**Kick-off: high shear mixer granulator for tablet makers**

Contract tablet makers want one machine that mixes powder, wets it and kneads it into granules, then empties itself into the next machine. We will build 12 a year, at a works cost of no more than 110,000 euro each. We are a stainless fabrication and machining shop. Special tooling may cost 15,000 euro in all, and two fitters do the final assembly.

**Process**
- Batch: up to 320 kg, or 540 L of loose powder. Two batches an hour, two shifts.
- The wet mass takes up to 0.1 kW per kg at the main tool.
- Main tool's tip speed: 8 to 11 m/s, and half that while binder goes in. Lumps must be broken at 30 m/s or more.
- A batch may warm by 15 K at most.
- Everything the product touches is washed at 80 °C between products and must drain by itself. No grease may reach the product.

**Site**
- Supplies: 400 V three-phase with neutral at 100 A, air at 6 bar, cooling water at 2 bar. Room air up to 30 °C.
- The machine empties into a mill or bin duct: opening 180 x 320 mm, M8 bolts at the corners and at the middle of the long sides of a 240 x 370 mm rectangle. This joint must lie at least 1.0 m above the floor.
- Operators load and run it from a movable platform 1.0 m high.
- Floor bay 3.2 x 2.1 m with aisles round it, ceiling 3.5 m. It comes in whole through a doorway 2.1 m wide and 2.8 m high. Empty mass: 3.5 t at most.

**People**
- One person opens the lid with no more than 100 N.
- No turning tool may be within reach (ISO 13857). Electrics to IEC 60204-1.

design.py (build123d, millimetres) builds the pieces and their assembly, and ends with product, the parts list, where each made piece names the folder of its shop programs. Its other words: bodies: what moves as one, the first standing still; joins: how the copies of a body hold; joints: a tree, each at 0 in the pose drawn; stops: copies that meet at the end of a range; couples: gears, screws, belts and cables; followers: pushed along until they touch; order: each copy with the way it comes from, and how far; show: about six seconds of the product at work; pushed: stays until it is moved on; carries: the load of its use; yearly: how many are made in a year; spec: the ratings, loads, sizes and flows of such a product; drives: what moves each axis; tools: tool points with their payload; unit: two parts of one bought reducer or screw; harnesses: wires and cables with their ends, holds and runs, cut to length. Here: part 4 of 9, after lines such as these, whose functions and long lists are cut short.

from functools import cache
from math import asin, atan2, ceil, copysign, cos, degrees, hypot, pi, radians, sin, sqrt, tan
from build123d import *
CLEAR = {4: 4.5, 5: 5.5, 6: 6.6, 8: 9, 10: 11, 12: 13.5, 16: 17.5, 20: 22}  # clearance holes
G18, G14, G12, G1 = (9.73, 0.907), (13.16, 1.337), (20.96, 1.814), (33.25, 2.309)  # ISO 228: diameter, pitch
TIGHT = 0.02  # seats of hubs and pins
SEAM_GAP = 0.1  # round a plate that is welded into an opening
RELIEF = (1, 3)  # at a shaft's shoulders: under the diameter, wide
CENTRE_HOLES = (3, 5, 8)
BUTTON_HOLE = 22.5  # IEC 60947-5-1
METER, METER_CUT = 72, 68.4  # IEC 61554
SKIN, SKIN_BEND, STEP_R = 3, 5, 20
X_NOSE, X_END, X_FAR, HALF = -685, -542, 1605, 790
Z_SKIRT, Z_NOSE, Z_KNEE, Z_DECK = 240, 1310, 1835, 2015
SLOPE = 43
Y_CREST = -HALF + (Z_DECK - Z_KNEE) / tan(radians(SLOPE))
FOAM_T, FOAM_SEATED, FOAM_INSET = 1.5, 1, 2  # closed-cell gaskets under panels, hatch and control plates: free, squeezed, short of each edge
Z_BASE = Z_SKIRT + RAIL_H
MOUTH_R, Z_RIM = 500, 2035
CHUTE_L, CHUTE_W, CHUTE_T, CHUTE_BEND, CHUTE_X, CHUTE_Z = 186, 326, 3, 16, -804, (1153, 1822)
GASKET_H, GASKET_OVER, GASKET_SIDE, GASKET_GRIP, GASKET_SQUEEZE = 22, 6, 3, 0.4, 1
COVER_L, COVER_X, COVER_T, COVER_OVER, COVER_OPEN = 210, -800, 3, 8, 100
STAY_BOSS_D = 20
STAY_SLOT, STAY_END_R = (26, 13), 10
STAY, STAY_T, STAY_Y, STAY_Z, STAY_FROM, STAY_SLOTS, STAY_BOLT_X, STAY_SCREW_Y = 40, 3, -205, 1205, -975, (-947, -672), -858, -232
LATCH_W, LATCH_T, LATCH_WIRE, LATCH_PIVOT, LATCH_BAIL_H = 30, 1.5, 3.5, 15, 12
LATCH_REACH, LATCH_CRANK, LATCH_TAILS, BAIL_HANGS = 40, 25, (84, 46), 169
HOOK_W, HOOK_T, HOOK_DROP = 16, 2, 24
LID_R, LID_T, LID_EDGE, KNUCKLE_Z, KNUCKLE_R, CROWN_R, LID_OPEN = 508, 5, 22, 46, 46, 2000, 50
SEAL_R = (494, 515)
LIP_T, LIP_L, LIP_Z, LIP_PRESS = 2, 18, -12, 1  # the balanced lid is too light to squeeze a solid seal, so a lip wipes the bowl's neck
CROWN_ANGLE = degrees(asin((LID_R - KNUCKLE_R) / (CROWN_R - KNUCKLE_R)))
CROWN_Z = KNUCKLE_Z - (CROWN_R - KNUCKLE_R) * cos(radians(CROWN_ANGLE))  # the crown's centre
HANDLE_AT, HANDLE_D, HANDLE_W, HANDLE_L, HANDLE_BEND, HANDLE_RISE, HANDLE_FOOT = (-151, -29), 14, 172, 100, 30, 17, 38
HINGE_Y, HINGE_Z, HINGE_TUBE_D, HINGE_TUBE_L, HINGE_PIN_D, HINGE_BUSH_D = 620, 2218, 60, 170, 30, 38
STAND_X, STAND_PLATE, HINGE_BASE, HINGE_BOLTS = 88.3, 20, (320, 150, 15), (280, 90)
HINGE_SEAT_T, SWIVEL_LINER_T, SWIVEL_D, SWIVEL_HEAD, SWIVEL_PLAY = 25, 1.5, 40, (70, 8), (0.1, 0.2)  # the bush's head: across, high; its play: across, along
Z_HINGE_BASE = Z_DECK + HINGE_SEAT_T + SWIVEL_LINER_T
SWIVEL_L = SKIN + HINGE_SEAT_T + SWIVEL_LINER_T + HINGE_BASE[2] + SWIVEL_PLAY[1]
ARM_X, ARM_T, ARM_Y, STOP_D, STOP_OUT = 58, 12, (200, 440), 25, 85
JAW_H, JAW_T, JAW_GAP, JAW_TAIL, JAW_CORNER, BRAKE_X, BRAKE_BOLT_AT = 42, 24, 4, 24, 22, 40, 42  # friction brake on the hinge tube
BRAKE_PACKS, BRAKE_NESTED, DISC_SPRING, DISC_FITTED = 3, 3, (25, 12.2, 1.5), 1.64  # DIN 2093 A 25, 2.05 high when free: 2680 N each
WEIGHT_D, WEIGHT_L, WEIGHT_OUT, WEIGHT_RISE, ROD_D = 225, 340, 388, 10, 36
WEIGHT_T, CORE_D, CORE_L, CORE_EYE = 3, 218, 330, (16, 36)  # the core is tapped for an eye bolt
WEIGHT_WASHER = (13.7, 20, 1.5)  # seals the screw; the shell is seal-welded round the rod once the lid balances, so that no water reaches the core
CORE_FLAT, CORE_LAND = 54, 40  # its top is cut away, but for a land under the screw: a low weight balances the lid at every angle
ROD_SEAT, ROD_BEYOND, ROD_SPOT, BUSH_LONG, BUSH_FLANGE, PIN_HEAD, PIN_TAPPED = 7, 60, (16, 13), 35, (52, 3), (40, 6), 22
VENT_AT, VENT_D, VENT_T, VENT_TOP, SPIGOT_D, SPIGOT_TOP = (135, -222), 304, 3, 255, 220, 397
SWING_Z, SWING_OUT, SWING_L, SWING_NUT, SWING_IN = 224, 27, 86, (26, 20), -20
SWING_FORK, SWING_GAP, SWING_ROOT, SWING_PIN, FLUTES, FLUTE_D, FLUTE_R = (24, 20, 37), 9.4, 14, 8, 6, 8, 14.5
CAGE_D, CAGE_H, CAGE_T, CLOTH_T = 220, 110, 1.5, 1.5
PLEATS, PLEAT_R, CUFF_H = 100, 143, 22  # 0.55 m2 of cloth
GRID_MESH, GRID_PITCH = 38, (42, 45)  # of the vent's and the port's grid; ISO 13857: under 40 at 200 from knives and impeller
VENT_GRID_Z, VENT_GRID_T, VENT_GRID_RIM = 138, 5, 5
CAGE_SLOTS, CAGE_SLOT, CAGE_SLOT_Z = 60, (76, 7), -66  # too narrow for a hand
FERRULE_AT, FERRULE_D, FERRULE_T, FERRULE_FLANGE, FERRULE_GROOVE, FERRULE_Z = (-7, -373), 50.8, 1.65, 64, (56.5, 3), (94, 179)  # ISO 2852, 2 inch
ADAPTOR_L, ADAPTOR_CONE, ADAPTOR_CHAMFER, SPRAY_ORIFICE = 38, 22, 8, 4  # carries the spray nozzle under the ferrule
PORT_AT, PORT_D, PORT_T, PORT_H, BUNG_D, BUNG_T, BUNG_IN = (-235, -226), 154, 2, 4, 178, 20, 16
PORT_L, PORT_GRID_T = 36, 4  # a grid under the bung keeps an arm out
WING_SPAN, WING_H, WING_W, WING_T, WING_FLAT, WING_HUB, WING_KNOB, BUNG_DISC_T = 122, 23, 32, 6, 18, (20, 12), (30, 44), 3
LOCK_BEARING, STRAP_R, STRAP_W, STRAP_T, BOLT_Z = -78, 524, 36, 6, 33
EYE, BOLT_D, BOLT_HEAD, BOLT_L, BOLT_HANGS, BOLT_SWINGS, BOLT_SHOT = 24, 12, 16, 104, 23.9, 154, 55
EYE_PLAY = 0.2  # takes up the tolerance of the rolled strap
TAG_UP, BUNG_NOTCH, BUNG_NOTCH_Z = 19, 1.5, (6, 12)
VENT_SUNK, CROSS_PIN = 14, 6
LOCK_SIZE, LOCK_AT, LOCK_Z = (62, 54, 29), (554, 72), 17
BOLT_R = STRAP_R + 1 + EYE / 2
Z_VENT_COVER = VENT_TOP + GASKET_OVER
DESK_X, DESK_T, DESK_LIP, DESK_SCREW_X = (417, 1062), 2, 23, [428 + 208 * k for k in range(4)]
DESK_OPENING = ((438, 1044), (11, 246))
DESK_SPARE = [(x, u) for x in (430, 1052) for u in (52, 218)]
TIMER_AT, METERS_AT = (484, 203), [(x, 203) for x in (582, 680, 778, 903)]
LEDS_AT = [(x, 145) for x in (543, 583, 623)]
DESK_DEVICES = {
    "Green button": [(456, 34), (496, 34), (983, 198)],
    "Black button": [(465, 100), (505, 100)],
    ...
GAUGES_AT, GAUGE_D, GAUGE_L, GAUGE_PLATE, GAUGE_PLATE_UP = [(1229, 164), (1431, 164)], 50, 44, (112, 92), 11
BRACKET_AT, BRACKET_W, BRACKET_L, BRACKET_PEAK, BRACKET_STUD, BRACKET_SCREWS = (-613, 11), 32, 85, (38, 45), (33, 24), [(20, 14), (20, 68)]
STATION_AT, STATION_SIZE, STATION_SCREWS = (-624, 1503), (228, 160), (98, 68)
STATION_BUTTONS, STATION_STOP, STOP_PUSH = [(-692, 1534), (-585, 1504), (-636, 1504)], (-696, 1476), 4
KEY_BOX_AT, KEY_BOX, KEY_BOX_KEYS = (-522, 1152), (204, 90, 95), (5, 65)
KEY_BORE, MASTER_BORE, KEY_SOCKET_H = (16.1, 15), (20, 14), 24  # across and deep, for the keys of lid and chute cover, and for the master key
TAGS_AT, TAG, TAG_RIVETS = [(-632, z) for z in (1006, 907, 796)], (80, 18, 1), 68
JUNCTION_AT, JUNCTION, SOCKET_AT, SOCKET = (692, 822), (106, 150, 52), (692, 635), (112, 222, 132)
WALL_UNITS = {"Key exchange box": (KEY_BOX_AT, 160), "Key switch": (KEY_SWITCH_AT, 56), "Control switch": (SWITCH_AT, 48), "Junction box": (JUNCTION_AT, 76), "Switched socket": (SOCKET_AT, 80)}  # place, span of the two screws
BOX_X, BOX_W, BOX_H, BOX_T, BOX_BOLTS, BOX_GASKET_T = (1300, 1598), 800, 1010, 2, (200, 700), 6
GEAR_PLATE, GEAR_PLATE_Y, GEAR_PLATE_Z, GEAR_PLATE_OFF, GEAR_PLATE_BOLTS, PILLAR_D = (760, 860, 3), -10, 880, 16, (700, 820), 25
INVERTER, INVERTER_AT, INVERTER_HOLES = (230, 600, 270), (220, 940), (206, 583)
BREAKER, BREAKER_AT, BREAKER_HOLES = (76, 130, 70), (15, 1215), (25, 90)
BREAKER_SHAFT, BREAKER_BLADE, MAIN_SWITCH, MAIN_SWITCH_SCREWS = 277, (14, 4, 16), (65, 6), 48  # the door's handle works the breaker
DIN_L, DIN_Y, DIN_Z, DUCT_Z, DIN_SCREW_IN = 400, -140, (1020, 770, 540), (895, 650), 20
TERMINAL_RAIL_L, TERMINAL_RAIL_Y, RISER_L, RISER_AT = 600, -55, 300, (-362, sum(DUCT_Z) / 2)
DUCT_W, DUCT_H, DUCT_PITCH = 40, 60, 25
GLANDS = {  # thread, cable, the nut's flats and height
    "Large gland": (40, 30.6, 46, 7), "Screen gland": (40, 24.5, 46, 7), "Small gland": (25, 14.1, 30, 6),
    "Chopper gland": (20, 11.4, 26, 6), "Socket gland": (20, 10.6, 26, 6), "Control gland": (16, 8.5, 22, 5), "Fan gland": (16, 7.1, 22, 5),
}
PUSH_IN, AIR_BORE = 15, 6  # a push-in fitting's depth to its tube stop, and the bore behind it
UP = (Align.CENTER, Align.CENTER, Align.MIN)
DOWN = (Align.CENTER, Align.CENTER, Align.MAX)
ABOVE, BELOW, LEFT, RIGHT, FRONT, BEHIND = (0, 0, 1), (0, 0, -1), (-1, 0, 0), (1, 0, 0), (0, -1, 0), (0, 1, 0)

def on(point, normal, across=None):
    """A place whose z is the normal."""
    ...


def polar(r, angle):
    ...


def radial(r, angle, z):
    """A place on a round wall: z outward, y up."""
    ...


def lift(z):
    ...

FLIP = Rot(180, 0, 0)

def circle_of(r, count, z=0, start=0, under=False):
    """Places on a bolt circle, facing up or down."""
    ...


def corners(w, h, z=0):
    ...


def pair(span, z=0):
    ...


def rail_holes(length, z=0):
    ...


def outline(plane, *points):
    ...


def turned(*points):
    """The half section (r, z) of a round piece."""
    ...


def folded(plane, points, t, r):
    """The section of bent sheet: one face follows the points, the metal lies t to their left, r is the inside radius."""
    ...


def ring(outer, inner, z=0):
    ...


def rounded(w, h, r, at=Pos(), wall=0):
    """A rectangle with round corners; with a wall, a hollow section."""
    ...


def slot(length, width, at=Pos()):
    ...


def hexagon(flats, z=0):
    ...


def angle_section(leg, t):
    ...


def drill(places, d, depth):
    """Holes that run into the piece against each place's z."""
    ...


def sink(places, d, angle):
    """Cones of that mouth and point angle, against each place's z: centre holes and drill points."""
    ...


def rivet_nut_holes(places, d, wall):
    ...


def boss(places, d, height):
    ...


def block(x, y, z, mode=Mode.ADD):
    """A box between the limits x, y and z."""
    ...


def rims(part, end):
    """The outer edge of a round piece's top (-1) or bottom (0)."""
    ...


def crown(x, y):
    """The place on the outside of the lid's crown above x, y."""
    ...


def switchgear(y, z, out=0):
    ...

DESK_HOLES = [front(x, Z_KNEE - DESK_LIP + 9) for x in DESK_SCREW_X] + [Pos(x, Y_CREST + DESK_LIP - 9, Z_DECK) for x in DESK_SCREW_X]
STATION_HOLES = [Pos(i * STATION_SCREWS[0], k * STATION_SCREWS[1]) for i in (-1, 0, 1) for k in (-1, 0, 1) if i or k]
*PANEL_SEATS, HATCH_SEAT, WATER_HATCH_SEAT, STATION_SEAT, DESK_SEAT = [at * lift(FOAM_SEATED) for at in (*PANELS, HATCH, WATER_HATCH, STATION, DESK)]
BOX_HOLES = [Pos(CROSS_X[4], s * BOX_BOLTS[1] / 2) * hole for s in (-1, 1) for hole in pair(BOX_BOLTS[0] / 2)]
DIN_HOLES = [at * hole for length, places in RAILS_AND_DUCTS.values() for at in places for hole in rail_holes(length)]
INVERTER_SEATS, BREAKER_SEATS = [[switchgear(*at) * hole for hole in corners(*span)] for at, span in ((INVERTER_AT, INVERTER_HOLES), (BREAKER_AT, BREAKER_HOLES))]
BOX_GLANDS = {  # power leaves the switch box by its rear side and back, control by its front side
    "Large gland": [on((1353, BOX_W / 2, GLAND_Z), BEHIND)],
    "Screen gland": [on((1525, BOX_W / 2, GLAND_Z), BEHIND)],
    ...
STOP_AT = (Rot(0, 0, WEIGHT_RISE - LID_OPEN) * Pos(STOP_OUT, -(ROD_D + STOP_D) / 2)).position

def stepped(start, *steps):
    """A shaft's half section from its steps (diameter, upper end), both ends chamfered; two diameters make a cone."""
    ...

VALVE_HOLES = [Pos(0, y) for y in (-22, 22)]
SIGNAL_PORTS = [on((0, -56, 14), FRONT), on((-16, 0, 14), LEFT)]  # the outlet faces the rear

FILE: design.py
def make_signal_valve():
    with BuildPart() as valve:
        extrude(rounded(32, 56, 3), 22)
        boss([Pos(0, 4, 22)], 22, 10)
        boss([Pos(0, 4, 32)], 28, 28)
        chamfer(rims(valve, -1), 2)
        boss([on((0, -28, 14), (0, -1, 0))], 14, 28)
        drill(SIGNAL_PORTS, 6, PUSH_IN)
        drill([lift(22) * hole for hole in VALVE_HOLES], CLEAR[4], 22)
    return valve.part


def make_chute_stay():
    def web(x):
        return on((0, STAY / 2, X_END - STAY_T - x), (-1, 0, 0), (0, 0, 1))

    with BuildPart() as stay:  # an angle that runs from the end panel along z
        extrude(angle_section(STAY, STAY_T), X_END - STAY_T - STAY_FROM)
        fillet(stay.edges().filter_by(Axis.X).group_by(Axis.Z)[-1].sort_by(Axis.Y)[-1], STAY_END_R)
        for x in STAY_SLOTS:
            extrude(slot(*STAY_SLOT, web(x)), -STAY_T, mode=Mode.SUBTRACT)
        drill([web(STAY_BOLT_X)], CLEAR[8], STAY_T)
    return stay.part


def make_stay_foot():
    with BuildPart() as foot:
        extrude(rounded(98, STAY + 6, 4, Pos(-21, 0)), STAY_T)
        drill([lift(STAY_T)], CLEAR[6], STAY_T)
    return foot.part


def make_stay_boss():
    length = -STAY_Y - STAY_T - CHUTE_W / 2
    with BuildPart() as stud:
        boss([Pos()], STAY_BOSS_D, length)
        drill([lift(length)], 8, 20)
    return stud.part


# ======== Toggle latches: the lever's pivot stands over the origin, the bail reaches toward +x

LEVER_W = LATCH_W - 2 * LATCH_WIRE - 1
LEVER_PIVOT = Pos(0, 0, LATCH_PIVOT) * Rot(90, 0, 0)
BAIL_PIVOT = Pos(-LATCH_CRANK, 0, LATCH_BAIL_H)


@cache
def make_latch_base():
    w = LEVER_W / 2 - LATCH_T - 0.15
    with BuildPart() as base:
        block((-40, 5), (-w, w), (0, LATCH_T))
        for s in (-1, 1):
            block((-4, 4), (s * w, s * (w - LATCH_T)), (0, LATCH_PIVOT + 3))
        with Locations(LEVER_PIVOT):
            Cylinder(2, LEVER_W)
    return base.part


def latch_lever(tail):
    top = LATCH_PIVOT + 7
    with BuildPart() as lever:
        extrude(outline(Plane.XZ, (3, top), (-tail, top), (-tail, top - 4), (-LATCH_CRANK - 5, LATCH_BAIL_H - 4), (3, LATCH_BAIL_H - 4), (6, LATCH_PIVOT)), LEVER_W / 2, both=True)
        inner = (LATCH_T - LEVER_W / 2, LEVER_W / 2 - LATCH_T)
        block((-tail, 6), inner, (0, top - LATCH_T), Mode.SUBTRACT)
        block((-6, 6), inner, (0, top), Mode.SUBTRACT)
        with Locations(LEVER_PIVOT):
            Cylinder(2.05, LEVER_W, mode=Mode.SUBTRACT)
        with Locations(BAIL_PIVOT * Rot(90, 0, 0)):
            Cylinder(LATCH_WIRE / 2 + 0.05, LEVER_W, mode=Mode.SUBTRACT)
    return lever.part


@cache
def make_latch_lever():
    return latch_lever(LATCH_TAILS[0])


@cache
def make_short_latch_lever():
    return latch_lever(LATCH_TAILS[1])


@cache
def make_latch_bail():
    length, y = LATCH_CRANK + LATCH_REACH, (LATCH_W - LATCH_WIRE) / 2
    with BuildPart() as bail:  # its pivot lies along y
        with BuildLine():
            FilletPolyline((0, -y), (length, -y), (length, y), (0, y), radius=2.1, close=True)
        with BuildSketch(Plane.XZ):
            Circle(LATCH_WIRE / 2)
        sweep()
    return bail.part


@cache
def make_latch_hook():
    seat, r = LATCH_REACH + 0.25, LATCH_BAIL_H - COVER_OVER - HOOK_T
    with BuildPart() as hook:  # welded to the cover's edge
        with BuildSketch(Plane.XZ):
            with Locations((seat, LATCH_BAIL_H)):
                Circle(r + HOOK_T)
                Circle(r, mode=Mode.SUBTRACT)
                Rectangle(10, 10, align=(Align.MIN, Align.CENTER), mode=Mode.SUBTRACT)
            with Locations((seat, COVER_OVER)):
                Rectangle(HOOK_DROP - 0.25, HOOK_T, align=Align.MIN)
            with Locations((seat, LATCH_BAIL_H + r)):
                Rectangle(3, HOOK_T, align=Align.MIN)
        extrude(amount=HOOK_W / 2, both=True)
    return hook.part

# ======== Lid


def make_lid():
    def skin(depth):
        knuckle, sphere = KNUCKLE_R - depth, CROWN_R - depth
        meet = Vector(0, CROWN_Z) + Vector(*polar(sphere, 90 - CROWN_ANGLE))
        Line((LID_R - depth, LID_EDGE), (LID_R - depth, KNUCKLE_Z))
        RadiusArc((LID_R - depth, KNUCKLE_Z), meet, -knuckle)
        RadiusArc(meet, (0, CROWN_Z + sphere), -sphere)

    with BuildPart() as lid:
        with BuildSketch(Plane.YZ):
            with BuildLine():
                skin(0)
                skin(LID_T)
                Line((LID_R, LID_EDGE), (LID_R - LID_T, LID_EDGE))
                Line((0, CROWN_Z + CROWN_R), (0, CROWN_Z + CROWN_R - LID_T))
            make_face()
        revolve(axis=Axis.Z)
        drill([Pos(*VENT_AT, VENT_TOP)], VENT_D + 0.2, VENT_TOP)
        drill([Pos(*FERRULE_AT, VENT_TOP)], FERRULE_D + 0.2, VENT_TOP)
        drill([crown(*PORT_AT) * lift(1)], PORT_D + 0.2, 3 * LID_T)
    return lid.part


def make_lid_seal():
    inner, outer = SEAL_R
    lips = LID_R - GASKET_GRIP, LID_R - LID_T + GASKET_GRIP
    with BuildPart() as seal:
        with BuildSketch(Plane.XZ) as section:
            Polygon((inner, 0), (outer, 0), (outer, KNUCKLE_Z), (lips[0], KNUCKLE_Z), (lips[0], LID_EDGE), (lips[1], LID_EDGE), (lips[1], KNUCKLE_Z - 6), (inner + 3, KNUCKLE_Z - 6), align=None)
            fillet(section.vertices().group_by(Axis.X)[-1], 3)
            Polygon((inner, 0), (inner, -LIP_L), (inner + LIP_T + 1, -LIP_L), (MOUTH_R + LIP_PRESS, LIP_Z), (inner + LIP_T, LIP_Z + 2), (inner + LIP_T, 0), align=None)
        revolve(axis=Axis.Z)
    return seal.part


HANDLE_R = LID_R - KNUCKLE_R + polar(KNUCKLE_R, HANDLE_FOOT)[0]
HANDLE = Pos(sqrt(HANDLE_R**2 - HANDLE_W**2 / 4), 0, KNUCKLE_Z + polar(KNUCKLE_R, HANDLE_FOOT)[1]) * Rot(0, -HANDLE_RISE, 0)
HANDLE_ENDS = [on((0, y, 0), (Rot(0, HANDLE_RISE, 0) * Rot(0, 0, degrees(asin(y / HANDLE_R))) * Rot(0, -HANDLE_FOOT, 0) * Pos(1, 0, 0)).position) for y in (-HANDLE_W / 2, HANDLE_W / 2)]


@cache
def make_lid_handle():
    y = HANDLE_W / 2
    with BuildPart() as handle:
        with BuildLine():
            FilletPolyline((-6, -y), (HANDLE_L, -y), (HANDLE_L, y), (-6, y), radius=HANDLE_BEND)
        with BuildSketch(Plane.YZ.offset(-6)):
            with Locations((-y, 0)):
                Circle(HANDLE_D / 2)
        sweep()
        drill(HANDLE_ENDS, 3 * HANDLE_D, HANDLE_D)  # faced to lie on the knuckle
    return handle.part


@cache
def make_lid_arm():
    r = sqrt(CROWN_R**2 - ARM_X**2)
    toe, heel = [(y - HINGE_Y, Z_RIM + CROWN_Z + sqrt(r * r - y * y) - HINGE_Z) for y in ARM_Y]
    with BuildPart() as arm:  # about the hinge's axis
        with BuildSketch():
            with BuildLine():
                RadiusArc(toe, heel, r)
                Polyline(heel, (0, -24), (0, 24), (heel[0], 5), (toe[0], toe[1] + 12), toe)
            make_face()
            Circle(HINGE_TUBE_D / 2, mode=Mode.SUBTRACT)
        extrude(amount=ARM_T, dir=(0, 0, 1))
    return arm.part


def make_hinge_tube():
    with BuildPart() as tube:
        extrude(ring(HINGE_TUBE_D, HINGE_BUSH_D), HINGE_TUBE_L / 2, both=True)
        chamfer(tube.edges().filter_by(GeomType.CIRCLE).group_by(SortBy.RADIUS)[0], 1)
        drill([radial(HINGE_TUBE_D / 2, 0, 0)], ROD_D + 0.2, ROD_SEAT)  # seat of the weight's rod
    return tube.part


@cache
def make_hinge_bush():
    r, bore, (flange, t) = HINGE_BUSH_D / 2 + 0.04, HINGE_PIN_D / 2 + 0.08, BUSH_FLANGE
    with BuildPart() as bush:
        revolve(turned((bore + 1, -BUSH_LONG), (r - 1, -BUSH_LONG), (r, 2 - BUSH_LONG), (r, 0), (flange / 2, 0), (flange / 2, t), (bore + 1, t), (bore, t - 1), (bore, 1 - BUSH_LONG)), Axis.Z)
    return bush.part


def make_hinge_pin():
    half = STAND_X + STAND_PLATE
    with BuildPart() as pin:
        revolve(stepped(0.3 - half, (HINGE_PIN_D - 0.04, half - RELIEF[1]), (HINGE_PIN_D - RELIEF[0], half), (PIN_HEAD[0], half + PIN_HEAD[1])), Axis.Z)
        drill([lift(0.3 - half) * FLIP], 10, PIN_TAPPED)
    return pin.part


def make_hinge_pin_cap():
    with BuildPart() as cap:
        extrude(ring(PIN_HEAD[0], CLEAR[10]), PIN_HEAD[1])
        chamfer(rims(cap, -1), 1.5)
    return cap.part


@cache
def make_hinge_stand():
    foot = Z_HINGE_BASE + HINGE_BASE[2] - HINGE_Z
    with BuildPart() as stand:  # about the hinge's axis
        with BuildSketch() as shape:
            Polygon((-60, foot), (65, foot), (STOP_AT.X + 32, STOP_AT.Y + 5), (20, 32), (-32, 32), align=None)
            fillet(shape.vertices().sort_by(Axis.Y)[2:], 28)
        extrude(amount=STAND_PLATE)
        drill([lift(STAND_PLATE)], HINGE_PIN_D, STAND_PLATE)
    return stand.part


def hinge_plate(t, oversize):
    with BuildPart() as plate:
        extrude(rounded(*HINGE_BASE[:2], 15), t)
        drill(corners(*HINGE_BOLTS, t), CLEAR[12] + oversize, t)
        drill([lift(t)], SWIVEL_D + oversize, t)
    return plate.part


def make_hinge_seat():
    return hinge_plate(HINGE_SEAT_T, 2)  # it lifts the base over the bowl's rim


def make_swivel_liner():
    return hinge_plate(SWIVEL_LINER_T, 2)


def make_hinge_base():
    return hinge_plate(HINGE_BASE[2], 0)


def make_swivel_bush():
    r, bore, head, top = (SWIVEL_D - SWIVEL_PLAY[0]) / 2, CLEAR[16] / 2, SWIVEL_HEAD[0] / 2, SWIVEL_L + SWIVEL_HEAD[1]
    with BuildPart() as bush:  # bolted hard onto the frame's pad; its head keeps the base from tipping
        revolve(turned((bore, 0), (r - 1, 0), (r, 1), (r, SWIVEL_L), (head, SWIVEL_L), (head, top - 1), (head - 1, top), (bore, top)), Axis.Z)
    return bush.part


def make_lid_stop():
    with BuildPart() as bar:
        Cylinder(STOP_D / 2, 2 * STAND_X)
    return bar.part


JAW_SEATS = {HINGE_TUBE_D: Pos(), STOP_D: Pos(STOP_AT.length, 0)}
JAW_HOLE = on((BRAKE_BOLT_AT, JAW_H, 0), BEHIND)


def jaw_blank():
    with BuildPart() as blank:
        block((-JAW_H, STOP_AT.length + JAW_TAIL), (JAW_GAP / 2, JAW_H), (-JAW_T / 2, JAW_T / 2))
        chamfer(blank.edges().filter_by(Axis.Z).group_by(Axis.Y)[-1], JAW_CORNER)
    return blank.part


@cache
def make_brake_jaw():
    """Two jaws bear on the stop bar and pinch the hinge tube with 4300 N each: 52 N m at a friction of 0.2, so that the lid stays where it is let go."""
    with BuildPart() as jaw:
        add(jaw_blank())
        for d, seat in JAW_SEATS.items():
            drill([seat * lift(JAW_T / 2)], d, JAW_T)
        drill([JAW_HOLE], CLEAR[12], JAW_H)
    return jaw.part


@cache
def make_disc_spring():
    outer, inner, t = DISC_SPRING
    with BuildPart() as spring:
        revolve(turned((inner / 2, DISC_FITTED - t), (outer / 2, 0), (outer / 2, t), (inner / 2, DISC_FITTED)), Axis.Z)
    return spring.part


ROD_FROM = HINGE_TUBE_D / 2 - ROD_SEAT
ROD_HOLE = lift(WEIGHT_OUT) * Rot(0, 90 - WEIGHT_RISE, 0)  # the weight's screw stands upright
WEIGHT_TOP = radial(WEIGHT_D / 2 - 0.5, 90, 0)


def make_weight_rod():
    with BuildPart() as rod:
        boss([lift(ROD_FROM)], ROD_D, WEIGHT_OUT + ROD_BEYOND - ROD_FROM)
        drill([ROD_HOLE * lift(ROD_D)], ROD_SPOT[0], ROD_D - ROD_SPOT[1])
        drill([ROD_HOLE * lift(ROD_D)], 12, 2 * ROD_D)
    return rod.part


def weight_holes():
    drill([radial(WEIGHT_D / 2, 180 + WEIGHT_RISE, 0)], ROD_D + 0.2, WEIGHT_D / 2 + ROD_BEYOND + 2)
    drill([radial(WEIGHT_D / 2, 90, 0)], CLEAR[12], WEIGHT_D / 2)


def make_weight_shell():
    with BuildPart() as shell:
        extrude(ring(WEIGHT_D, WEIGHT_D - 2 * WEIGHT_T), WEIGHT_L / 2, both=True)
        weight_holes()
        drill([WEIGHT_TOP * lift(1)], WEIGHT_WASHER[1] + 0.5, 1)  # spot face
    return shell.part


def make_weight_core():
    with BuildPart() as core:
        Cylinder(CORE_D / 2, CORE_L)
        for s in (-1, 1):  # milled to the height that balances the lid
            block((-CORE_D / 2, CORE_D / 2), (CORE_FLAT, CORE_D), (s * CORE_LAND / 2, s * CORE_L), Mode.SUBTRACT)
        drill([lift(CORE_L / 2)], *CORE_EYE)
        weight_holes()
        sink([radial(-ROD_BEYOND - 2, 180 + WEIGHT_RISE, 0)], ROD_D + 0.2, 118)
    return core.part


@cache
def make_weight_end():
    with BuildPart() as end:
        Cylinder(WEIGHT_D / 2 - WEIGHT_T - 0.05, WEIGHT_T)
    return end.part


VENT_FOOT = Pos(*VENT_AT).inverse() * crown(*VENT_AT) * lift(-VENT_SUNK)  # the mitre just under the crown


def make_vent_collar():
    with BuildPart() as collar:
        extrude(ring(VENT_D, VENT_D - 2 * VENT_T), VENT_TOP)
        drill([VENT_FOOT], 2 * VENT_D, VENT_TOP)
    return collar.part


def make_vent_grid():
    r = VENT_D / 2 - VENT_T - SEAM_GAP
    with BuildSketch() as meshes:
        with Locations(*[at for at in GridLocations(GRID_PITCH[0], GRID_PITCH[0], 7, 7) if at.position.length < r + VENT_GRID_RIM]):
            Rectangle(GRID_MESH, GRID_MESH)
        Circle(r - VENT_GRID_RIM, mode=Mode.INTERSECT)
    with BuildPart() as grid:  # welded into the collar: it keeps an arm from knives and impeller while the cover is off
        Cylinder(r, VENT_GRID_T, align=UP)
        extrude(meshes.sketch, VENT_GRID_T, mode=Mode.SUBTRACT)
    return grid.part


def make_vent_seal():
    outer, inner, low = VENT_D / 2 - GASKET_GRIP, VENT_D / 2 - VENT_T + GASKET_GRIP, GASKET_OVER - GASKET_H
    top = GASKET_OVER + GASKET_SQUEEZE
    with BuildPart() as seal:
        revolve(turned((outer, low), (outer + 4, low), (outer + 4, -4), (outer + 6, -2), (outer + 6, top), (inner - GASKET_SIDE, top), (inner - GASKET_SIDE, low), (inner, low), (inner, 0), (outer, 0)), Axis.Z)
    return seal.part


def make_vent_cover():
    with BuildPart() as cover:
        extrude(ring(VENT_D + 2 * COVER_OVER, SPIGOT_D - 2 * VENT_T), COVER_T)
    return cover.part


def make_vent_spigot():
    with BuildPart() as spigot:
        extrude(ring(SPIGOT_D, SPIGOT_D - 2 * VENT_T), SPIGOT_TOP - Z_VENT_COVER - COVER_T)
    return spigot.part


def make_filter_cage():
    with BuildPart() as cage:
        extrude(ring(CAGE_D, CAGE_D - 2 * CAGE_T), -CAGE_H)
        with BuildSketch(*[radial(CAGE_D / 2, 360 * (k + 0.5) / CAGE_SLOTS, CAGE_SLOT_Z) for k in range(CAGE_SLOTS)]):
            SlotOverall(*CAGE_SLOT, rotation=90)
        extrude(amount=-2 * CAGE_T, mode=Mode.SUBTRACT)
    return cage.part


def make_cage_floor():
    r, width = CAGE_D / 2 - CAGE_T - SEAM_GAP, CAGE_SLOT[1]
    with BuildPart() as floor:  # carries the filter's bottom
        with BuildSketch():
            Circle(r)
            for y in range(-12 * width, 13 * width, 2 * width):
                with Locations((0, y)):
                    SlotOverall(2 * round(sqrt((r - 2 * width) ** 2 - y * y)), width, mode=Mode.SUBTRACT)
        extrude(amount=CAGE_T)
    return floor.part


def make_filter_sleeve():
    r = CAGE_D / 2 - 0.04
    with BuildPart() as sleeve:  # drawn tight over the cage; its pleats are solid
        with BuildSketch(Plane.XY.offset(-CAGE_H)):
            Polygon(*[polar(PLEAT_R if k % 2 else r + 2 * CLOTH_T, 180 * k / PLEATS) for k in range(2 * PLEATS)], align=None)
            Circle(r, mode=Mode.SUBTRACT)
        extrude(amount=CAGE_H - CUFF_H)
        revolve(turned((0, -CAGE_H), (r, -CAGE_H), (r, -4), (r + CLOTH_T, -4), (r + CLOTH_T, -CAGE_H - CLOTH_T), (0, -CAGE_H - CLOTH_T)), Axis.Z)
    return sleeve.part


def make_filter_clip():
    r = CAGE_D / 2 - GASKET_GRIP + CLOTH_T
    with BuildPart() as clip:
        extrude(ring(2 * r + 1.6, 2 * r), 12)
        block((r + 0.3, r + 10), (-12, 12), (0, 12))
    return clip.part


SWING_PIVOT = lift(SWING_OUT) * Rot(0, 90, 0)


@cache
def make_swing_fork():
    w, t, h = SWING_FORK
    with BuildPart() as fork:  # stands out from the collar along z
        Box(w, t, h, align=UP)
        fillet(fork.edges().filter_by(Axis.X).group_by(Axis.Z)[-1], t / 2 - 1)
        block((-SWING_GAP / 2, SWING_GAP / 2), (-t, t), (SWING_ROOT, h), Mode.SUBTRACT)
        drill([SWING_PIVOT * lift(w / 2)], SWING_PIN - TIGHT, w)
    return fork.part


@cache
def make_swing_bolt():
    with BuildPart() as bolt:  # DIN 444: the eye's axis is x
        Cylinder(9, 9, rotation=(0, 90, 0))
        boss([Pos()], 8, SWING_L)
        Cylinder(4.05, 9, rotation=(0, 90, 0), mode=Mode.SUBTRACT)
    return bolt.part


@cache
def make_swing_nut():
    d, h = SWING_NUT
    with BuildPart() as nut:
        revolve(turned((4, 0), (8, 0), (8, 4), (d / 2, 5), (d / 2, h - 1), (d / 2 - 1, h), (4, h)), Axis.Z)
        drill(circle_of(FLUTE_R, FLUTES, h), FLUTE_D, h)
    return nut.part


def make_binder_ferrule():
    r, h = FERRULE_D / 2, FERRULE_Z[1] - FERRULE_Z[0]
    with BuildPart() as ferrule:
        revolve(turned((r - FERRULE_T, 0), (r, 0), (r, h - 5.2), (FERRULE_FLANGE / 2, h - 2.85), (FERRULE_FLANGE / 2, h), (r - FERRULE_T, h)), Axis.Z)
        with Locations(lift(h)):
            Torus(FERRULE_GROOVE[0] / 2, FERRULE_GROOVE[1] / 2, mode=Mode.SUBTRACT)  # takes the gasket's bead
    return ferrule.part


def make_nozzle_adaptor():
    r, port = FERRULE_D / 2, G12[0] / 2
    with BuildPart() as adaptor:  # a cone that drains into a G1/2 port
        revolve(turned((port, -ADAPTOR_L), (r, -ADAPTOR_L), (r, 0), (r - FERRULE_T, 0), (port, -ADAPTOR_CONE)), Axis.Z)
        chamfer(rims(adaptor, 0), ADAPTOR_CHAMFER)
    return adaptor.part


def make_spray_nozzle():
    with BuildPart() as nozzle:  # G1/2
        revolve(turned((0, -12), (G12[0] / 2, -12), (G12[0] / 2, 16), (6, 22), (0, 22)), Axis.Z)
        extrude(hexagon(24), 10)
        drill([lift(16)], 13, 28)
        drill([lift(22)], SPRAY_ORIFICE, 6)
    return nozzle.part


def make_port_neck():
    with BuildPart() as neck:
        extrude(ring(PORT_D, PORT_D - 2 * PORT_T, PORT_H), -PORT_L)
    return neck.part


def make_port_grid():
    with BuildPart() as grid:
        with BuildSketch():
            Circle(PORT_D / 2 - PORT_T - SEAM_GAP)
            with Locations(Pos(), *circle_of(GRID_PITCH[1], 6)):
                Circle(GRID_MESH / 2, mode=Mode.SUBTRACT)
        extrude(amount=PORT_GRID_T)
    return grid.part


def make_port_bung():
    r, inner, flank = BUNG_D / 2, PORT_D / 2 - PORT_T, BUNG_NOTCH * tan(radians(30))
    ribs = [p for z in BUNG_NOTCH_Z for p in ((r, z - flank), (r - BUNG_NOTCH, z), (r, z + flank))]
    with BuildPart() as bung:  # the wing nut swells it in the neck
        revolve(turned((6, -BUNG_IN), (inner - 1, -BUNG_IN), (inner + 0.03, 3 - BUNG_IN), (inner + 0.03, 0), (r, 0), *ribs, (r, BUNG_T - 2), (r - 2, BUNG_T), (6, BUNG_T)), Axis.Z)
    return bung.part


@cache
def make_bung_disc():
    with BuildPart() as disc:
        extrude(ring(PORT_D - 14, 12.2), BUNG_DISC_T)
    return disc.part


def make_wing_hub():
    with BuildPart() as hub:
        extrude(ring(WING_HUB[0], 12), WING_HUB[1])
    return hub.part


WING_SLOPE = degrees(atan2(WING_H, WING_SPAN / 2 - WING_FLAT))
KNOB = Pos(-WING_FLAT, 0) * Rot(0, WING_SLOPE, 0) * Pos(-35, (WING_W + WING_KNOB[0]) / 2, WING_T) * Rot(0, 90, 0)


def make_wing_knob():
    with BuildPart() as knob:
        Cylinder(WING_KNOB[0] / 2, WING_KNOB[1])
        chamfer(knob.edges().filter_by(GeomType.CIRCLE), 1.5)
    return knob.part


def make_wing_handle():
    x = WING_SPAN / 2
    with BuildPart() as wings:
        extrude(folded(Plane.XZ, [(-x, WING_H), (-WING_FLAT, 0), (WING_FLAT, 0), (x, WING_H)], WING_T, 10), WING_W / 2, both=True)
        drill([lift(WING_T)], WING_HUB[0], WING_T)
    return wings.part


def make_lock_strap():
    touch = LID_R - KNUCKLE_R - 5
    slope = touch / sqrt(CROWN_R**2 - touch**2)
    top = crown(touch, 0).position.Z
    with BuildPart() as strap:  # lies on the crown and hangs down in front of the seal
        extrude(folded(Plane.XZ, [(touch - 18, top + 18 * slope), (STRAP_R - STRAP_T, top - (STRAP_R - STRAP_T - touch) * slope), (STRAP_R - STRAP_T, BOLT_Z - STRAP_W / 2)], STRAP_T, 10), STRAP_W / 2, both=True)
        fillet(strap.edges().filter_by(Axis.X).group_by(Axis.Z)[0], STRAP_W / 2 - 1)
        drill([radial(STRAP_R, 0, BOLT_Z)], 10.2, STRAP_T)
        drill([radial(STRAP_R, 0, BOLT_Z + 30)], 8, STRAP_T)
    return strap.part


def make_bolt_eye():
    back = -EYE / 2 - 1 - STRAP_T - EYE_PLAY
    with BuildPart() as eye:  # swivels about z; the bolt slides through it along x
        revolve(turned((0, back - 2.5), (5, back - 2.5), (5, back - 1.15), (4, back - 1.15), (4, back - 0.1), (5, back - 0.1), (5, -EYE / 2 - 0.9), (EYE / 2 + 3, -EYE / 2 - 0.9), (EYE / 2 + 3, EYE / 2 - 2), (EYE / 2 + 1, EYE / 2), (0, EYE / 2)), Axis.Z)
        for s in (-1, 1):
            block((s * EYE / 2, s * EYE), (-EYE, EYE), (-EYE / 2 - 1, EYE), Mode.SUBTRACT)
        drill([radial(EYE / 2, 0, 0)], BOLT_D, EYE)
    return eye.part


def make_lid_bolt():
    with BuildPart() as bolt:
        revolve(stepped(-BOLT_L, (BOLT_D - 0.1, EYE / 2), (BOLT_HEAD, EYE / 2 + BOLT_HEAD)), Axis.Z)
        drill([radial(BOLT_D / 2, 90, 8 - BOLT_L)], CROSS_PIN - TIGHT, BOLT_D)
        sink([lift(-BOLT_L) * FLIP], CENTRE_HOLES[0], 60)
    return bolt.part


LOCK_HOLES = [Pos(s * 21, -s * 19) for s in (-1, 1)]


def make_lock_pedestal():
    high = Z_RIM + LOCK_Z - Z_DECK
    with BuildPart() as pedestal:
        Box(*LOCK_SIZE[:2], high, align=UP)
        drill([lift(high) * hole for hole in LOCK_HOLES], 6, 16)
    return pedestal.part


def make_lid_lock():
    w, length, h = LOCK_SIZE
    with BuildPart() as lock:
        extrude(rounded(w, length, 2), h)
        drill([on((BOLT_R - LOCK_AT[0], -length / 2, BOLT_Z - LOCK_Z), (0, -1, 0))], BOLT_HEAD + 1, EYE / 2 + BOLT_HEAD + BOLT_SHOT - LOCK_AT[1] + length / 2)
        drill([lift(h) * hole for hole in LOCK_HOLES], CLEAR[6], h)
        drill([lift(h) * hole for hole in LOCK_HOLES], 11, h - 10)
        drill([Pos(6, 0, h)], *KEY_BORE)
    return lock.part


def make_trapped_key():
    with BuildPart() as key:
        revolve(turned((0, -15), (8, -15), (8, 0), (11, 0), (11, TAG_UP), (7, TAG_UP), (7, TAG_UP + 4), (11, TAG_UP + 4), (11, 34), (0, 34)), Axis.Z)
        extrude(rounded(42, 23, 4, on((0, 0, 44), (0, 1, 0), (1, 0, 0))), 5, both=True)
    return key.part


def make_key_tag():
    with BuildPart() as tag:
        extrude(slot(150, 28, Pos(60, 0)), 4)
        drill([lift(4)], 14, 4)
    return tag.part


# ======== Controls: each device has its panel's face at z = 0


def desk_line(lip):
    """The underside of the control plate, which lies on its gasket over both folds of the slope."""
    y, z = -HALF - FOAM_SEATED, Z_DECK + FOAM_SEATED
    return [(y, Z_KNEE - lip), (y, Z_KNEE + FOAM_SEATED * tan(radians(45 - SLOPE / 2))), (Y_CREST - FOAM_SEATED * tan(radians(SLOPE / 2)), z), (Y_CREST + lip, z)]


DESK_BEND = SKIN_BEND + SKIN + FOAM_SEATED


def make_desk_gasket():
    (x0, x1), (u0, u1) = DESK_OPENING
    with BuildPart() as gasket:
        extrude(folded(Plane.YZ.offset(DESK_X[0] + FOAM_INSET), desk_line(DESK_LIP - FOAM_INSET), -FOAM_T, DESK_BEND - FOAM_T), DESK_X[1] - DESK_X[0] - 2 * FOAM_INSET, dir=(1, 0, 0))
        extrude(rounded(x1 - x0, u1 - u0, 5, DESK_SEAT * Pos((x0 + x1) / 2, (u0 + u1) / 2)), -FOAM_T, mode=Mode.SUBTRACT)
        drill([hole * lift(FOAM_SEATED) for hole in DESK_HOLES], CLEAR[6], FOAM_T)
    return gasket.part


def make_control_plate():
    def face(at):
        return DESK_SEAT * Pos(*at, DESK_T)

    with BuildPart() as plate:
        extrude(folded(Plane.YZ.offset(DESK_X[0]), desk_line(DESK_LIP), DESK_T, DESK_BEND), DESK_X[1] - DESK_X[0], dir=(1, 0, 0))
        drill([hole * lift(FOAM_SEATED + DESK_T) for hole in DESK_HOLES] + [face(at) for at in DESK_SPARE], 7, DESK_T)
        drill([face(at) for places in DESK_DEVICES.values() for at in places], BUTTON_HOLE, DESK_T)
        drill([face(at) for at in LEDS_AT], 8, DESK_T)
        with Locations(*[face(at) for at in [TIMER_AT, *METERS_AT]]):
            Box(METER_CUT, METER_CUT, DESK_T, align=DOWN, mode=Mode.SUBTRACT)
    return plate.part


def make_button_plate():
    with BuildPart() as plate:
        extrude(rounded(*STATION_SIZE, 6), DESK_T)
        drill([lift(DESK_T) * hole for hole in STATION_HOLES], 7, DESK_T)
        drill([Pos(STATION_AT[0] - y, z - STATION_AT[1], DESK_T) for y, z in [*STATION_BUTTONS, STATION_STOP]], BUTTON_HOLE, DESK_T)
    return plate.part


@cache
def make_gauge_plate():
    with BuildPart() as plate:
        extrude(rounded(*GAUGE_PLATE, 2, Pos(0, GAUGE_PLATE_UP)), DESK_T)
        drill([lift(DESK_T)], GAUGE_D + 0.5, DESK_T)
    return plate.part


@cache
def make_tag():
    with BuildPart() as tag:
        extrude(rounded(*TAG[:2], 2), TAG[2])
        drill(pair(TAG_RIVETS, TAG[2]), 3.1, TAG[2])
    return tag.part


def make_slope_bracket():
    u, h = BRACKET_PEAK
    with BuildPart() as bracket:
        extrude(folded(Plane.XZ, [(0, h), (0, 0), (BRACKET_W, 0)], SKIN, 4), BRACKET_L, dir=(0, 1, 0))
        for end, near in ((0, u - 2), (BRACKET_L, u + 2)):
            extrude(outline(Plane.YZ, (end, 8), (near, h), (end, h)), SKIN, dir=(1, 0, 0), mode=Mode.SUBTRACT)
        drill([Pos(*at, SKIN) for at in BRACKET_SCREWS], 7, SKIN)
        drill([on((0, *BRACKET_STUD), (-1, 0, 0))], 6, SKIN)
    return bracket.part


def operator(collar, height):
    """The barrel and front ring of a 22 mm device."""
    with BuildPart() as body:
        revolve(turned((0, -20), (11, -20), (11, 0), (collar / 2, 0), (collar / 2, height - 1.5), (collar / 2 - 1.5, height), (0, height)), Axis.Z)
    return body.part


@cache
def make_button_bezel():
    with BuildPart() as bezel:
        add(operator(30, 13))
        drill([lift(13)], 25, 4)
    return bezel.part


@cache
def make_button_guard():
    with BuildPart() as guard:
        add(operator(34, 7))
        boss([Pos()], 29, 24)
        drill([lift(24)], 25, 4)
    return guard.part


@cache
def make_button_cap():
    with BuildPart() as cap:
        Cylinder(12.5, 5, align=UP)
        fillet(rims(cap, -1), 0.8)
    return cap.part


@cache
def make_black_button():
    with BuildPart() as button:
        add(operator(33, 8))
        boss([Pos()], 18, 13)
    return button.part


@cache
def make_key_selector():
    with BuildPart() as switch:
        add(operator(29, 9))
        boss([Pos()], 16, 14)
        extrude(rounded(20, 18, 5, on((0, 0, 16), (1, 0, 0), (0, 1, 0))), 1.2, both=True)
    return switch.part


@cache
def make_selector_switch():
    with BuildPart() as switch:
        add(operator(32, 12))
        extrude(slot(38, 10, Pos(0, -4, 12) * Rot(0, 0, 90)), 15)
    return switch.part


def make_pilot_lamp():
    with BuildPart() as lamp:
        add(operator(30, 9))
        boss([Pos()], 26, 20)
        fillet(rims(lamp, -1), 3)
    return lamp.part


INDICATOR_PORT = FLIP * lift(36)


@cache
def make_air_indicator():
    with BuildPart() as indicator:
        add(operator(32, 17))
        extrude(hexagon(36), 6)
        drill([lift(17)], 22, 5)
        boss([FLIP], 12, 36)
        drill([INDICATOR_PORT], 6, PUSH_IN)
    return indicator.part


def make_desk_emergency_stop():
    with BuildPart() as collar:
        add(operator(30, 4))
        extrude(rounded(48, 56, 6), 1.5)
        revolve(turned((0, 0), (22, 0), (20, 10), (13, 18), (0, 18)), Axis.Z)
    return collar.part


def make_desk_stop_head():
    with BuildPart() as head:
        Cylinder(10, 9, align=UP)
        fillet(rims(head, -1), 3)
    return head.part


def make_emergency_stop():
    with BuildPart() as collar:
        add(operator(32, 12))
        extrude(rounded(38, 60, 3, Pos(0, 8)), 1.5)  # legend plate
        drill([lift(12)], 20.1, 10)
    return collar.part


def make_emergency_stop_head():
    with BuildPart() as head:
        revolve(turned((0, 2 + STOP_PUSH), (10, 2 + STOP_PUSH), (10, 17), (17, 17), (19, 38), (16, 42), (0, 43)), Axis.Z)
    return head.part


@cache
def make_contact_block():
    with BuildPart() as contacts:  # its collar screws onto the barrel behind the panel
        block((-15, 15), (-20, 20), (-20, 0))
        block((-10, 10), (-18, 18), (-48, -20))
        drill([Pos()], 22, 19)
    return contacts.part


@cache
def make_signal_led():
    with BuildPart() as lamp:
        revolve(turned((0, -22), (4, -22), (4, 0), (6.5, 0), (6.5, 2), (3, 5), (0, 5)), Axis.Z)
    return lamp.part


@cache
def make_meter_case():
    with BuildPart() as case:
        extrude(rounded(METER, METER, 2), 7)
        block((-33.8, 33.8), (-33.8, 33.8), (-55, 0))
        block((-32, 32), (-32, 32), (4, 7), Mode.SUBTRACT)
    return case.part


@cache
def make_meter_dial():
    with BuildPart() as dial:
        Box(64, 64, 2, align=UP)
        with Locations((20, -20, 2)):
            with PolarLocations(42, 11, 90, 90, endpoint=True):
                Box(6, 0.8, 0.6, mode=Mode.SUBTRACT)  # the scale
            Cylinder(4, 1, align=UP)
            Box(38, 1, 0.6, align=(Align.MAX, Align.CENTER, Align.MIN))  # the pointer, at rest
    return dial.part


def make_timer_dial():
    with BuildPart() as dial:
        Box(64, 64, 3, align=UP)
        boss([Pos()], 60, 11)
        with Locations(lift(11)), PolarLocations(26, 21, -60, 300, endpoint=True):
            Box(5, 0.8, 0.6, mode=Mode.SUBTRACT)
        boss([Pos(25, -25)], 8, 8)  # reset
        boss([Pos()], 6, 20)  # spindle
    return dial.part


def make_timer_knob():
    with BuildPart() as knob:
        Cone(10, 8.5, 15, align=UP)
        drill([FLIP], 5.96, 10)
    return knob.part


@cache
def make_meter_clip():
    with BuildPart() as clip:
        Box(74, 72, 8, align=DOWN)
        Box(67.6, 67.6, 8, align=DOWN, mode=Mode.SUBTRACT)
    return clip.part


@cache
def make_pressure_gauge():
    r = GAUGE_D / 2
    with BuildPart() as gauge:
        revolve(turned((0, -GAUGE_L), (G14[0] / 2, -GAUGE_L), (G14[0] / 2, -28), (r, -28), (r, 0), (r + 4, 0), (r + 3, 6), (r - 1, 7), (r - 2, 3), (0, 3)), Axis.Z)
        with Locations(lift(3)):
            with PolarLocations(r - 6, 11, -45, 270, endpoint=True):
                Box(4, 0.8, 0.6, mode=Mode.SUBTRACT)
            Box(16, 1.2, 1, align=(Align.MAX, Align.CENTER, Align.MIN), rotation=(0, 0, 45))
    return gauge.part


@cache
def make_gauge_ring():
    with BuildPart() as nut:
        extrude(ring(GAUGE_D + 12, GAUGE_D), -8)
    return nut.part


@cache
def make_gauge_fitting():
    with BuildPart() as fitting:  # the gauge's stub ends at z = 0
        extrude(hexagon(17, -10), 14)
        boss([Pos()], 12, 20)
        drill([Pos()], G14[0], 10)
        drill([lift(20)], 6, PUSH_IN)
        drill([lift(20)], 4, 20)
    return fitting.part


def wall_unit_holes(name):
    drill([hole * FLIP for hole in pair(WALL_UNITS[name][1])], 5, 9)


KEY_BARRELS = [Pos(x, 0, KEY_BOX[2]) for x in KEY_BOX_KEYS] + [on((KEY_BOX[0] / 2, 0, KEY_BOX[2] / 2 - 3), (1, 0, 0), (0, -0.3, -1))]


def key_socket():
    rim = KEY_SOCKET_H + 4
    with BuildPart() as socket:
        revolve(turned((0, 0), (10, 0), (10, 12), (14, 12), (14, 20), (17, 20), (17, rim), (11.5, rim), (11.5, KEY_SOCKET_H), (0, KEY_SOCKET_H)), Axis.Z)
        drill([lift(KEY_SOCKET_H)], *KEY_BORE)
    return socket.part


def make_key_exchange_box():
    socket = key_socket()
    with BuildPart() as box:
        Box(*KEY_BOX, align=UP)
        fillet(box.edges().filter_by(Axis.Y).group_by(Axis.Z)[-1], 4)
        boss(KEY_BARRELS, 38, 8)
        with Locations(*KEY_BARRELS[:2]):
            add(socket)
        drill([KEY_BARRELS[2] * lift(8)], *MASTER_BORE)
        boss([Pos(x, y, KEY_BOX[2]) for x in (-20, 88) for y in (-24, 24)], 7, 3)  # heads of the lock plate's screws
        wall_unit_holes("Key exchange box")
    return box.part


def make_master_key():
    with BuildPart() as key:
        boss([lift(-MASTER_BORE[1])], MASTER_BORE[0], MASTER_BORE[1] + 20)
        extrude(slot(56, 9, Pos(7, 0, 20)), 9)
    return key.part


def make_key_switch():
    with BuildPart() as switch:  # takes the master key, and traps it while it is on
        Cylinder(39, 44, align=UP)
        block((-16, 16), (30, 56), (0, 44))
        drill([lift(44)], *MASTER_BORE)
        wall_unit_holes("Key switch")
    return switch.part


def make_key_switch_flap():
    with BuildPart() as flap:  # hinges at the top
        boss([lift(44)], 84, 7)
        chamfer(rims(flap, -1), 1.5)
        block((-16, 16), (30, 56), (44, 51))
        boss([lift(51)], 10, 4)
    return flap.part


def make_air_inlet():
    with BuildPart() as coupling:
        revolve(turned((6, 0), (AIR_BORE / 2, 0), (AIR_BORE / 2, PUSH_IN - 22), (6, PUSH_IN - 22), (6, -22), (G12[0] / 2, -22), (G12[0] / 2, 0), (13, 0), (13, 18), (11, 19), (11, 24), (13, 25), (13, 36), (11.5, 37), (12.5, 48), (6, 48)), Axis.Z)
    return coupling.part


@cache
def make_bulkhead_union():
    with BuildPart() as union:
        extrude(hexagon(22), 4)
        boss([FLIP], 16, 30)
        drill([lift(4), FLIP * lift(30)], 10, PUSH_IN)
        drill([lift(4)], AIR_BORE, 34)
    return union.part


def make_control_switch():
    with BuildPart() as plate:
        extrude(rounded(65, 65, 5), 12)
        boss([Pos()], 62, 20)
        drill([lift(20)], 12.1, 15)
        wall_unit_holes("Control switch")
    return plate.part


def make_control_switch_knob():
    with BuildPart() as knob:
        revolve(turned((0, 5), (6, 5), (6, 20.1), (31, 20.1), (30, 33), (26, 33), (25, 25), (0, 25)), Axis.Z)
        extrude(slot(58, 13, lift(25)), 17)
    return knob.part


def make_control_switch_legend():
    with BuildPart() as legend:
        extrude(rounded(62, 24, 3, Pos(0, 44.5)), 7)
        extrude(rounded(52, 15, 1, Pos(0, 44.5, 7)), -1, mode=Mode.SUBTRACT)
    return legend.part


def make_junction_box():
    with BuildPart() as box:
        extrude(rounded(*JUNCTION[:2], 5), JUNCTION[2])
        chamfer(box.edges().group_by(Axis.Z)[-1], 2)
        boss([on((JUNCTION[0] / 2, y, 16), (1, 0, 0)) for y in (-45, 5)], 10, 2)  # blanking plugs
        wall_unit_holes("Junction box")
    return box.part


SOCKET_MOUTH = on((0, -SOCKET[1] / 2 + 12, 92), (0, -1, 0), (1, 0, 0))

def make_switched_socket():
    w, h, d = SOCKET
    with BuildPart() as socket:
        extrude(outline(Plane.YZ, (h / 2, 0), (h / 2, 55), (h / 2 - 8, d - 32), (12 - h / 2, d), (12 - h / 2, 14), (-h / 2, 14), (-h / 2, 0)), w / 2, both=True)
        dial = on((0, -45, d - 12), (0, 0.16, 1), (1, 0, 0))
        extrude(rounded(84, 96, 8, dial), 16)
        boss([dial], 62, 24)
        extrude(slot(60, 12, dial * Rot(0, 0, 90)), 34)
        boss([SOCKET_MOUTH], 78, 16)
        wall_unit_holes("Switched socket")
    return socket.part


def make_socket_flap():
    with BuildPart() as flap:
        Cylinder(43, 9, align=UP)
        fillet(rims(flap, -1), 4)
    return flap.part


# ======== Switch box and air plate

BOX_D = BOX_X[1] - BOX_X[0]


def make_switch_box():
    y, foot = BOX_W / 2, Pos(-BOX_X[0], 0, -Z_BASE - BOX_T)
    with BuildPart() as box:
        extrude(folded(Plane.XY, [(BOX_D, y), (0, y), (0, -y), (BOX_D, -y)], BOX_T, BOX_T), BOX_H - 2 * BOX_T, dir=(0, 0, 1))
        for name, places in BOX_GLANDS.items():
            drill(within(foot, places), GLANDS[name][0] + 0.5, BOX_T)
        drill(within(foot, PILLARS), CLEAR[8], BOX_T)  # a bolt holds each pillar while it is welded
        drill(within(foot, STEEL_STUDS["Switch box"]), 5, BOX_T)  # plug welds
    return box.part


def make_switch_box_roof():
    with BuildPart() as roof:
        extrude(rounded(BOX_D, BOX_W, 2), BOX_T)
    return roof.part


def make_switch_box_floor():
    with BuildPart() as floor:
        add(make_switch_box_roof())
        drill([Pos(-sum(BOX_X) / 2, 0, BOX_T) * hole for hole in BOX_HOLES], CLEAR[8], BOX_T)
    return floor.part


@cache
def make_plate_pillar():
    with BuildPart() as pillar:
        extrude(ring(PILLAR_D, 8), GEAR_PLATE_OFF)
    return pillar.part


def make_mounting_plate():
    w, h, t = GEAR_PLATE
    own = switchgear(0, GEAR_PLATE_Z).inverse()
    with BuildPart() as plate:
        extrude(rounded(w, h, 5, Pos(GEAR_PLATE_Y, 0)), -t)
        drill(corners(*GEAR_PLATE_BOLTS), CLEAR[8], t)
        rivet_nut_holes([own * hole for hole in INVERTER_SEATS], 6, t)
        rivet_nut_holes([own * hole for hole in BREAKER_SEATS + DIN_HOLES], 5, t)
    return plate.part


def make_inverter():
    w, h, d = INVERTER
    with BuildPart() as inverter:
        Box(w, h, 3, align=UP)
        with GridLocations(14, 0, 16, 1):
            Box(3, h - 40, 100, align=UP)  # heat sink
        block((-w / 2, w / 2), (20 - h / 2, h / 2 - 20), (100, d - 6))
        block((-40, 40), (80, 200), (d - 6, d))  # keypad
        drill(corners(*INVERTER_HOLES, 3), 7, 3)
    return inverter.part


def make_main_breaker():
    w, h, d = BREAKER
    with BuildPart() as breaker:
        Box(w, h, d, align=UP)
        block((-30, 30), (-35, 35), (d, d + 45))  # rotary drive
        boss([Pos()], 10, BREAKER_SHAFT - BREAKER_BLADE[2])
        with Locations(lift(BREAKER_SHAFT)):
            Box(*BREAKER_BLADE, align=DOWN)
        drill(corners(*BREAKER_HOLES, d), 5.4, d)
        drill(corners(*BREAKER_HOLES, d), 11, d - 4)
    return breaker.part


def make_main_switch_plate():
    side, t = MAIN_SWITCH
    with BuildPart() as plate:
        extrude(rounded(side, side, 5), t)
        drill([lift(t)], 22, t)
        drill(corners(MAIN_SWITCH_SCREWS, MAIN_SWITCH_SCREWS, t), CLEAR[5], t)
    return plate.part


def make_main_switch_handle():
    t = MAIN_SWITCH[1]
    with BuildPart() as handle:  # as the door shuts, its socket slides over the blade of the breaker's shaft
        boss([lift(t) * FLIP], 22, t + 26)
        boss([lift(t)], 48, 8)
        extrude(slot(48, 12, lift(t) * Rot(0, 0, 90)), 26)
        drill([on((6, 14, t + 17), RIGHT)], 8, 12)  # for a padlock
        with Locations(lift(-26)):
            Box(BREAKER_BLADE[0] + 3, BREAKER_BLADE[1] + 1, 14, align=UP, mode=Mode.SUBTRACT)
    return handle.part


@cache
def make_din_rail(length):
    with BuildPart() as rail:  # EN 60715, 35 x 7.5
        extrude(outline(Plane.YZ, (-17.5, 7.5), (-17.5, 6.5), (-13.5, 6.5), (-13.5, 0), (13.5, 0), (13.5, 6.5), (17.5, 6.5), (17.5, 7.5), (12.5, 7.5), (12.5, 1), (-12.5, 1), (-12.5, 7.5)), length / 2, both=True)
        drill(rail_holes(length, 1), CLEAR[5], 1)
    return rail.part


@cache
def make_wiring_duct(length):
    with BuildPart() as duct:
        Box(length, DUCT_W, DUCT_H, align=UP)
        with Locations(lift(1)):
            Box(length, DUCT_W - 3, DUCT_H, align=UP, mode=Mode.SUBTRACT)
        with Locations(lift(15)), GridLocations(DUCT_PITCH, 0, length // DUCT_PITCH - 1, 1):
            Box(12, DUCT_W, DUCT_H, align=UP, mode=Mode.SUBTRACT)
        drill([*rail_holes(length, 1), lift(1)], CLEAR[5], 1)
    return duct.part


def make_riser_duct():
    with BuildPart() as duct:  # fingers are snapped out where the other ducts meet it
        add(make_wiring_duct(RISER_L))
        with Locations(*[(z - RISER_AT[1], -DUCT_W / 2, 15) for z in DUCT_Z]):
            Box(DUCT_W, 6, DUCT_H, align=UP, mode=Mode.SUBTRACT)
    return duct.part
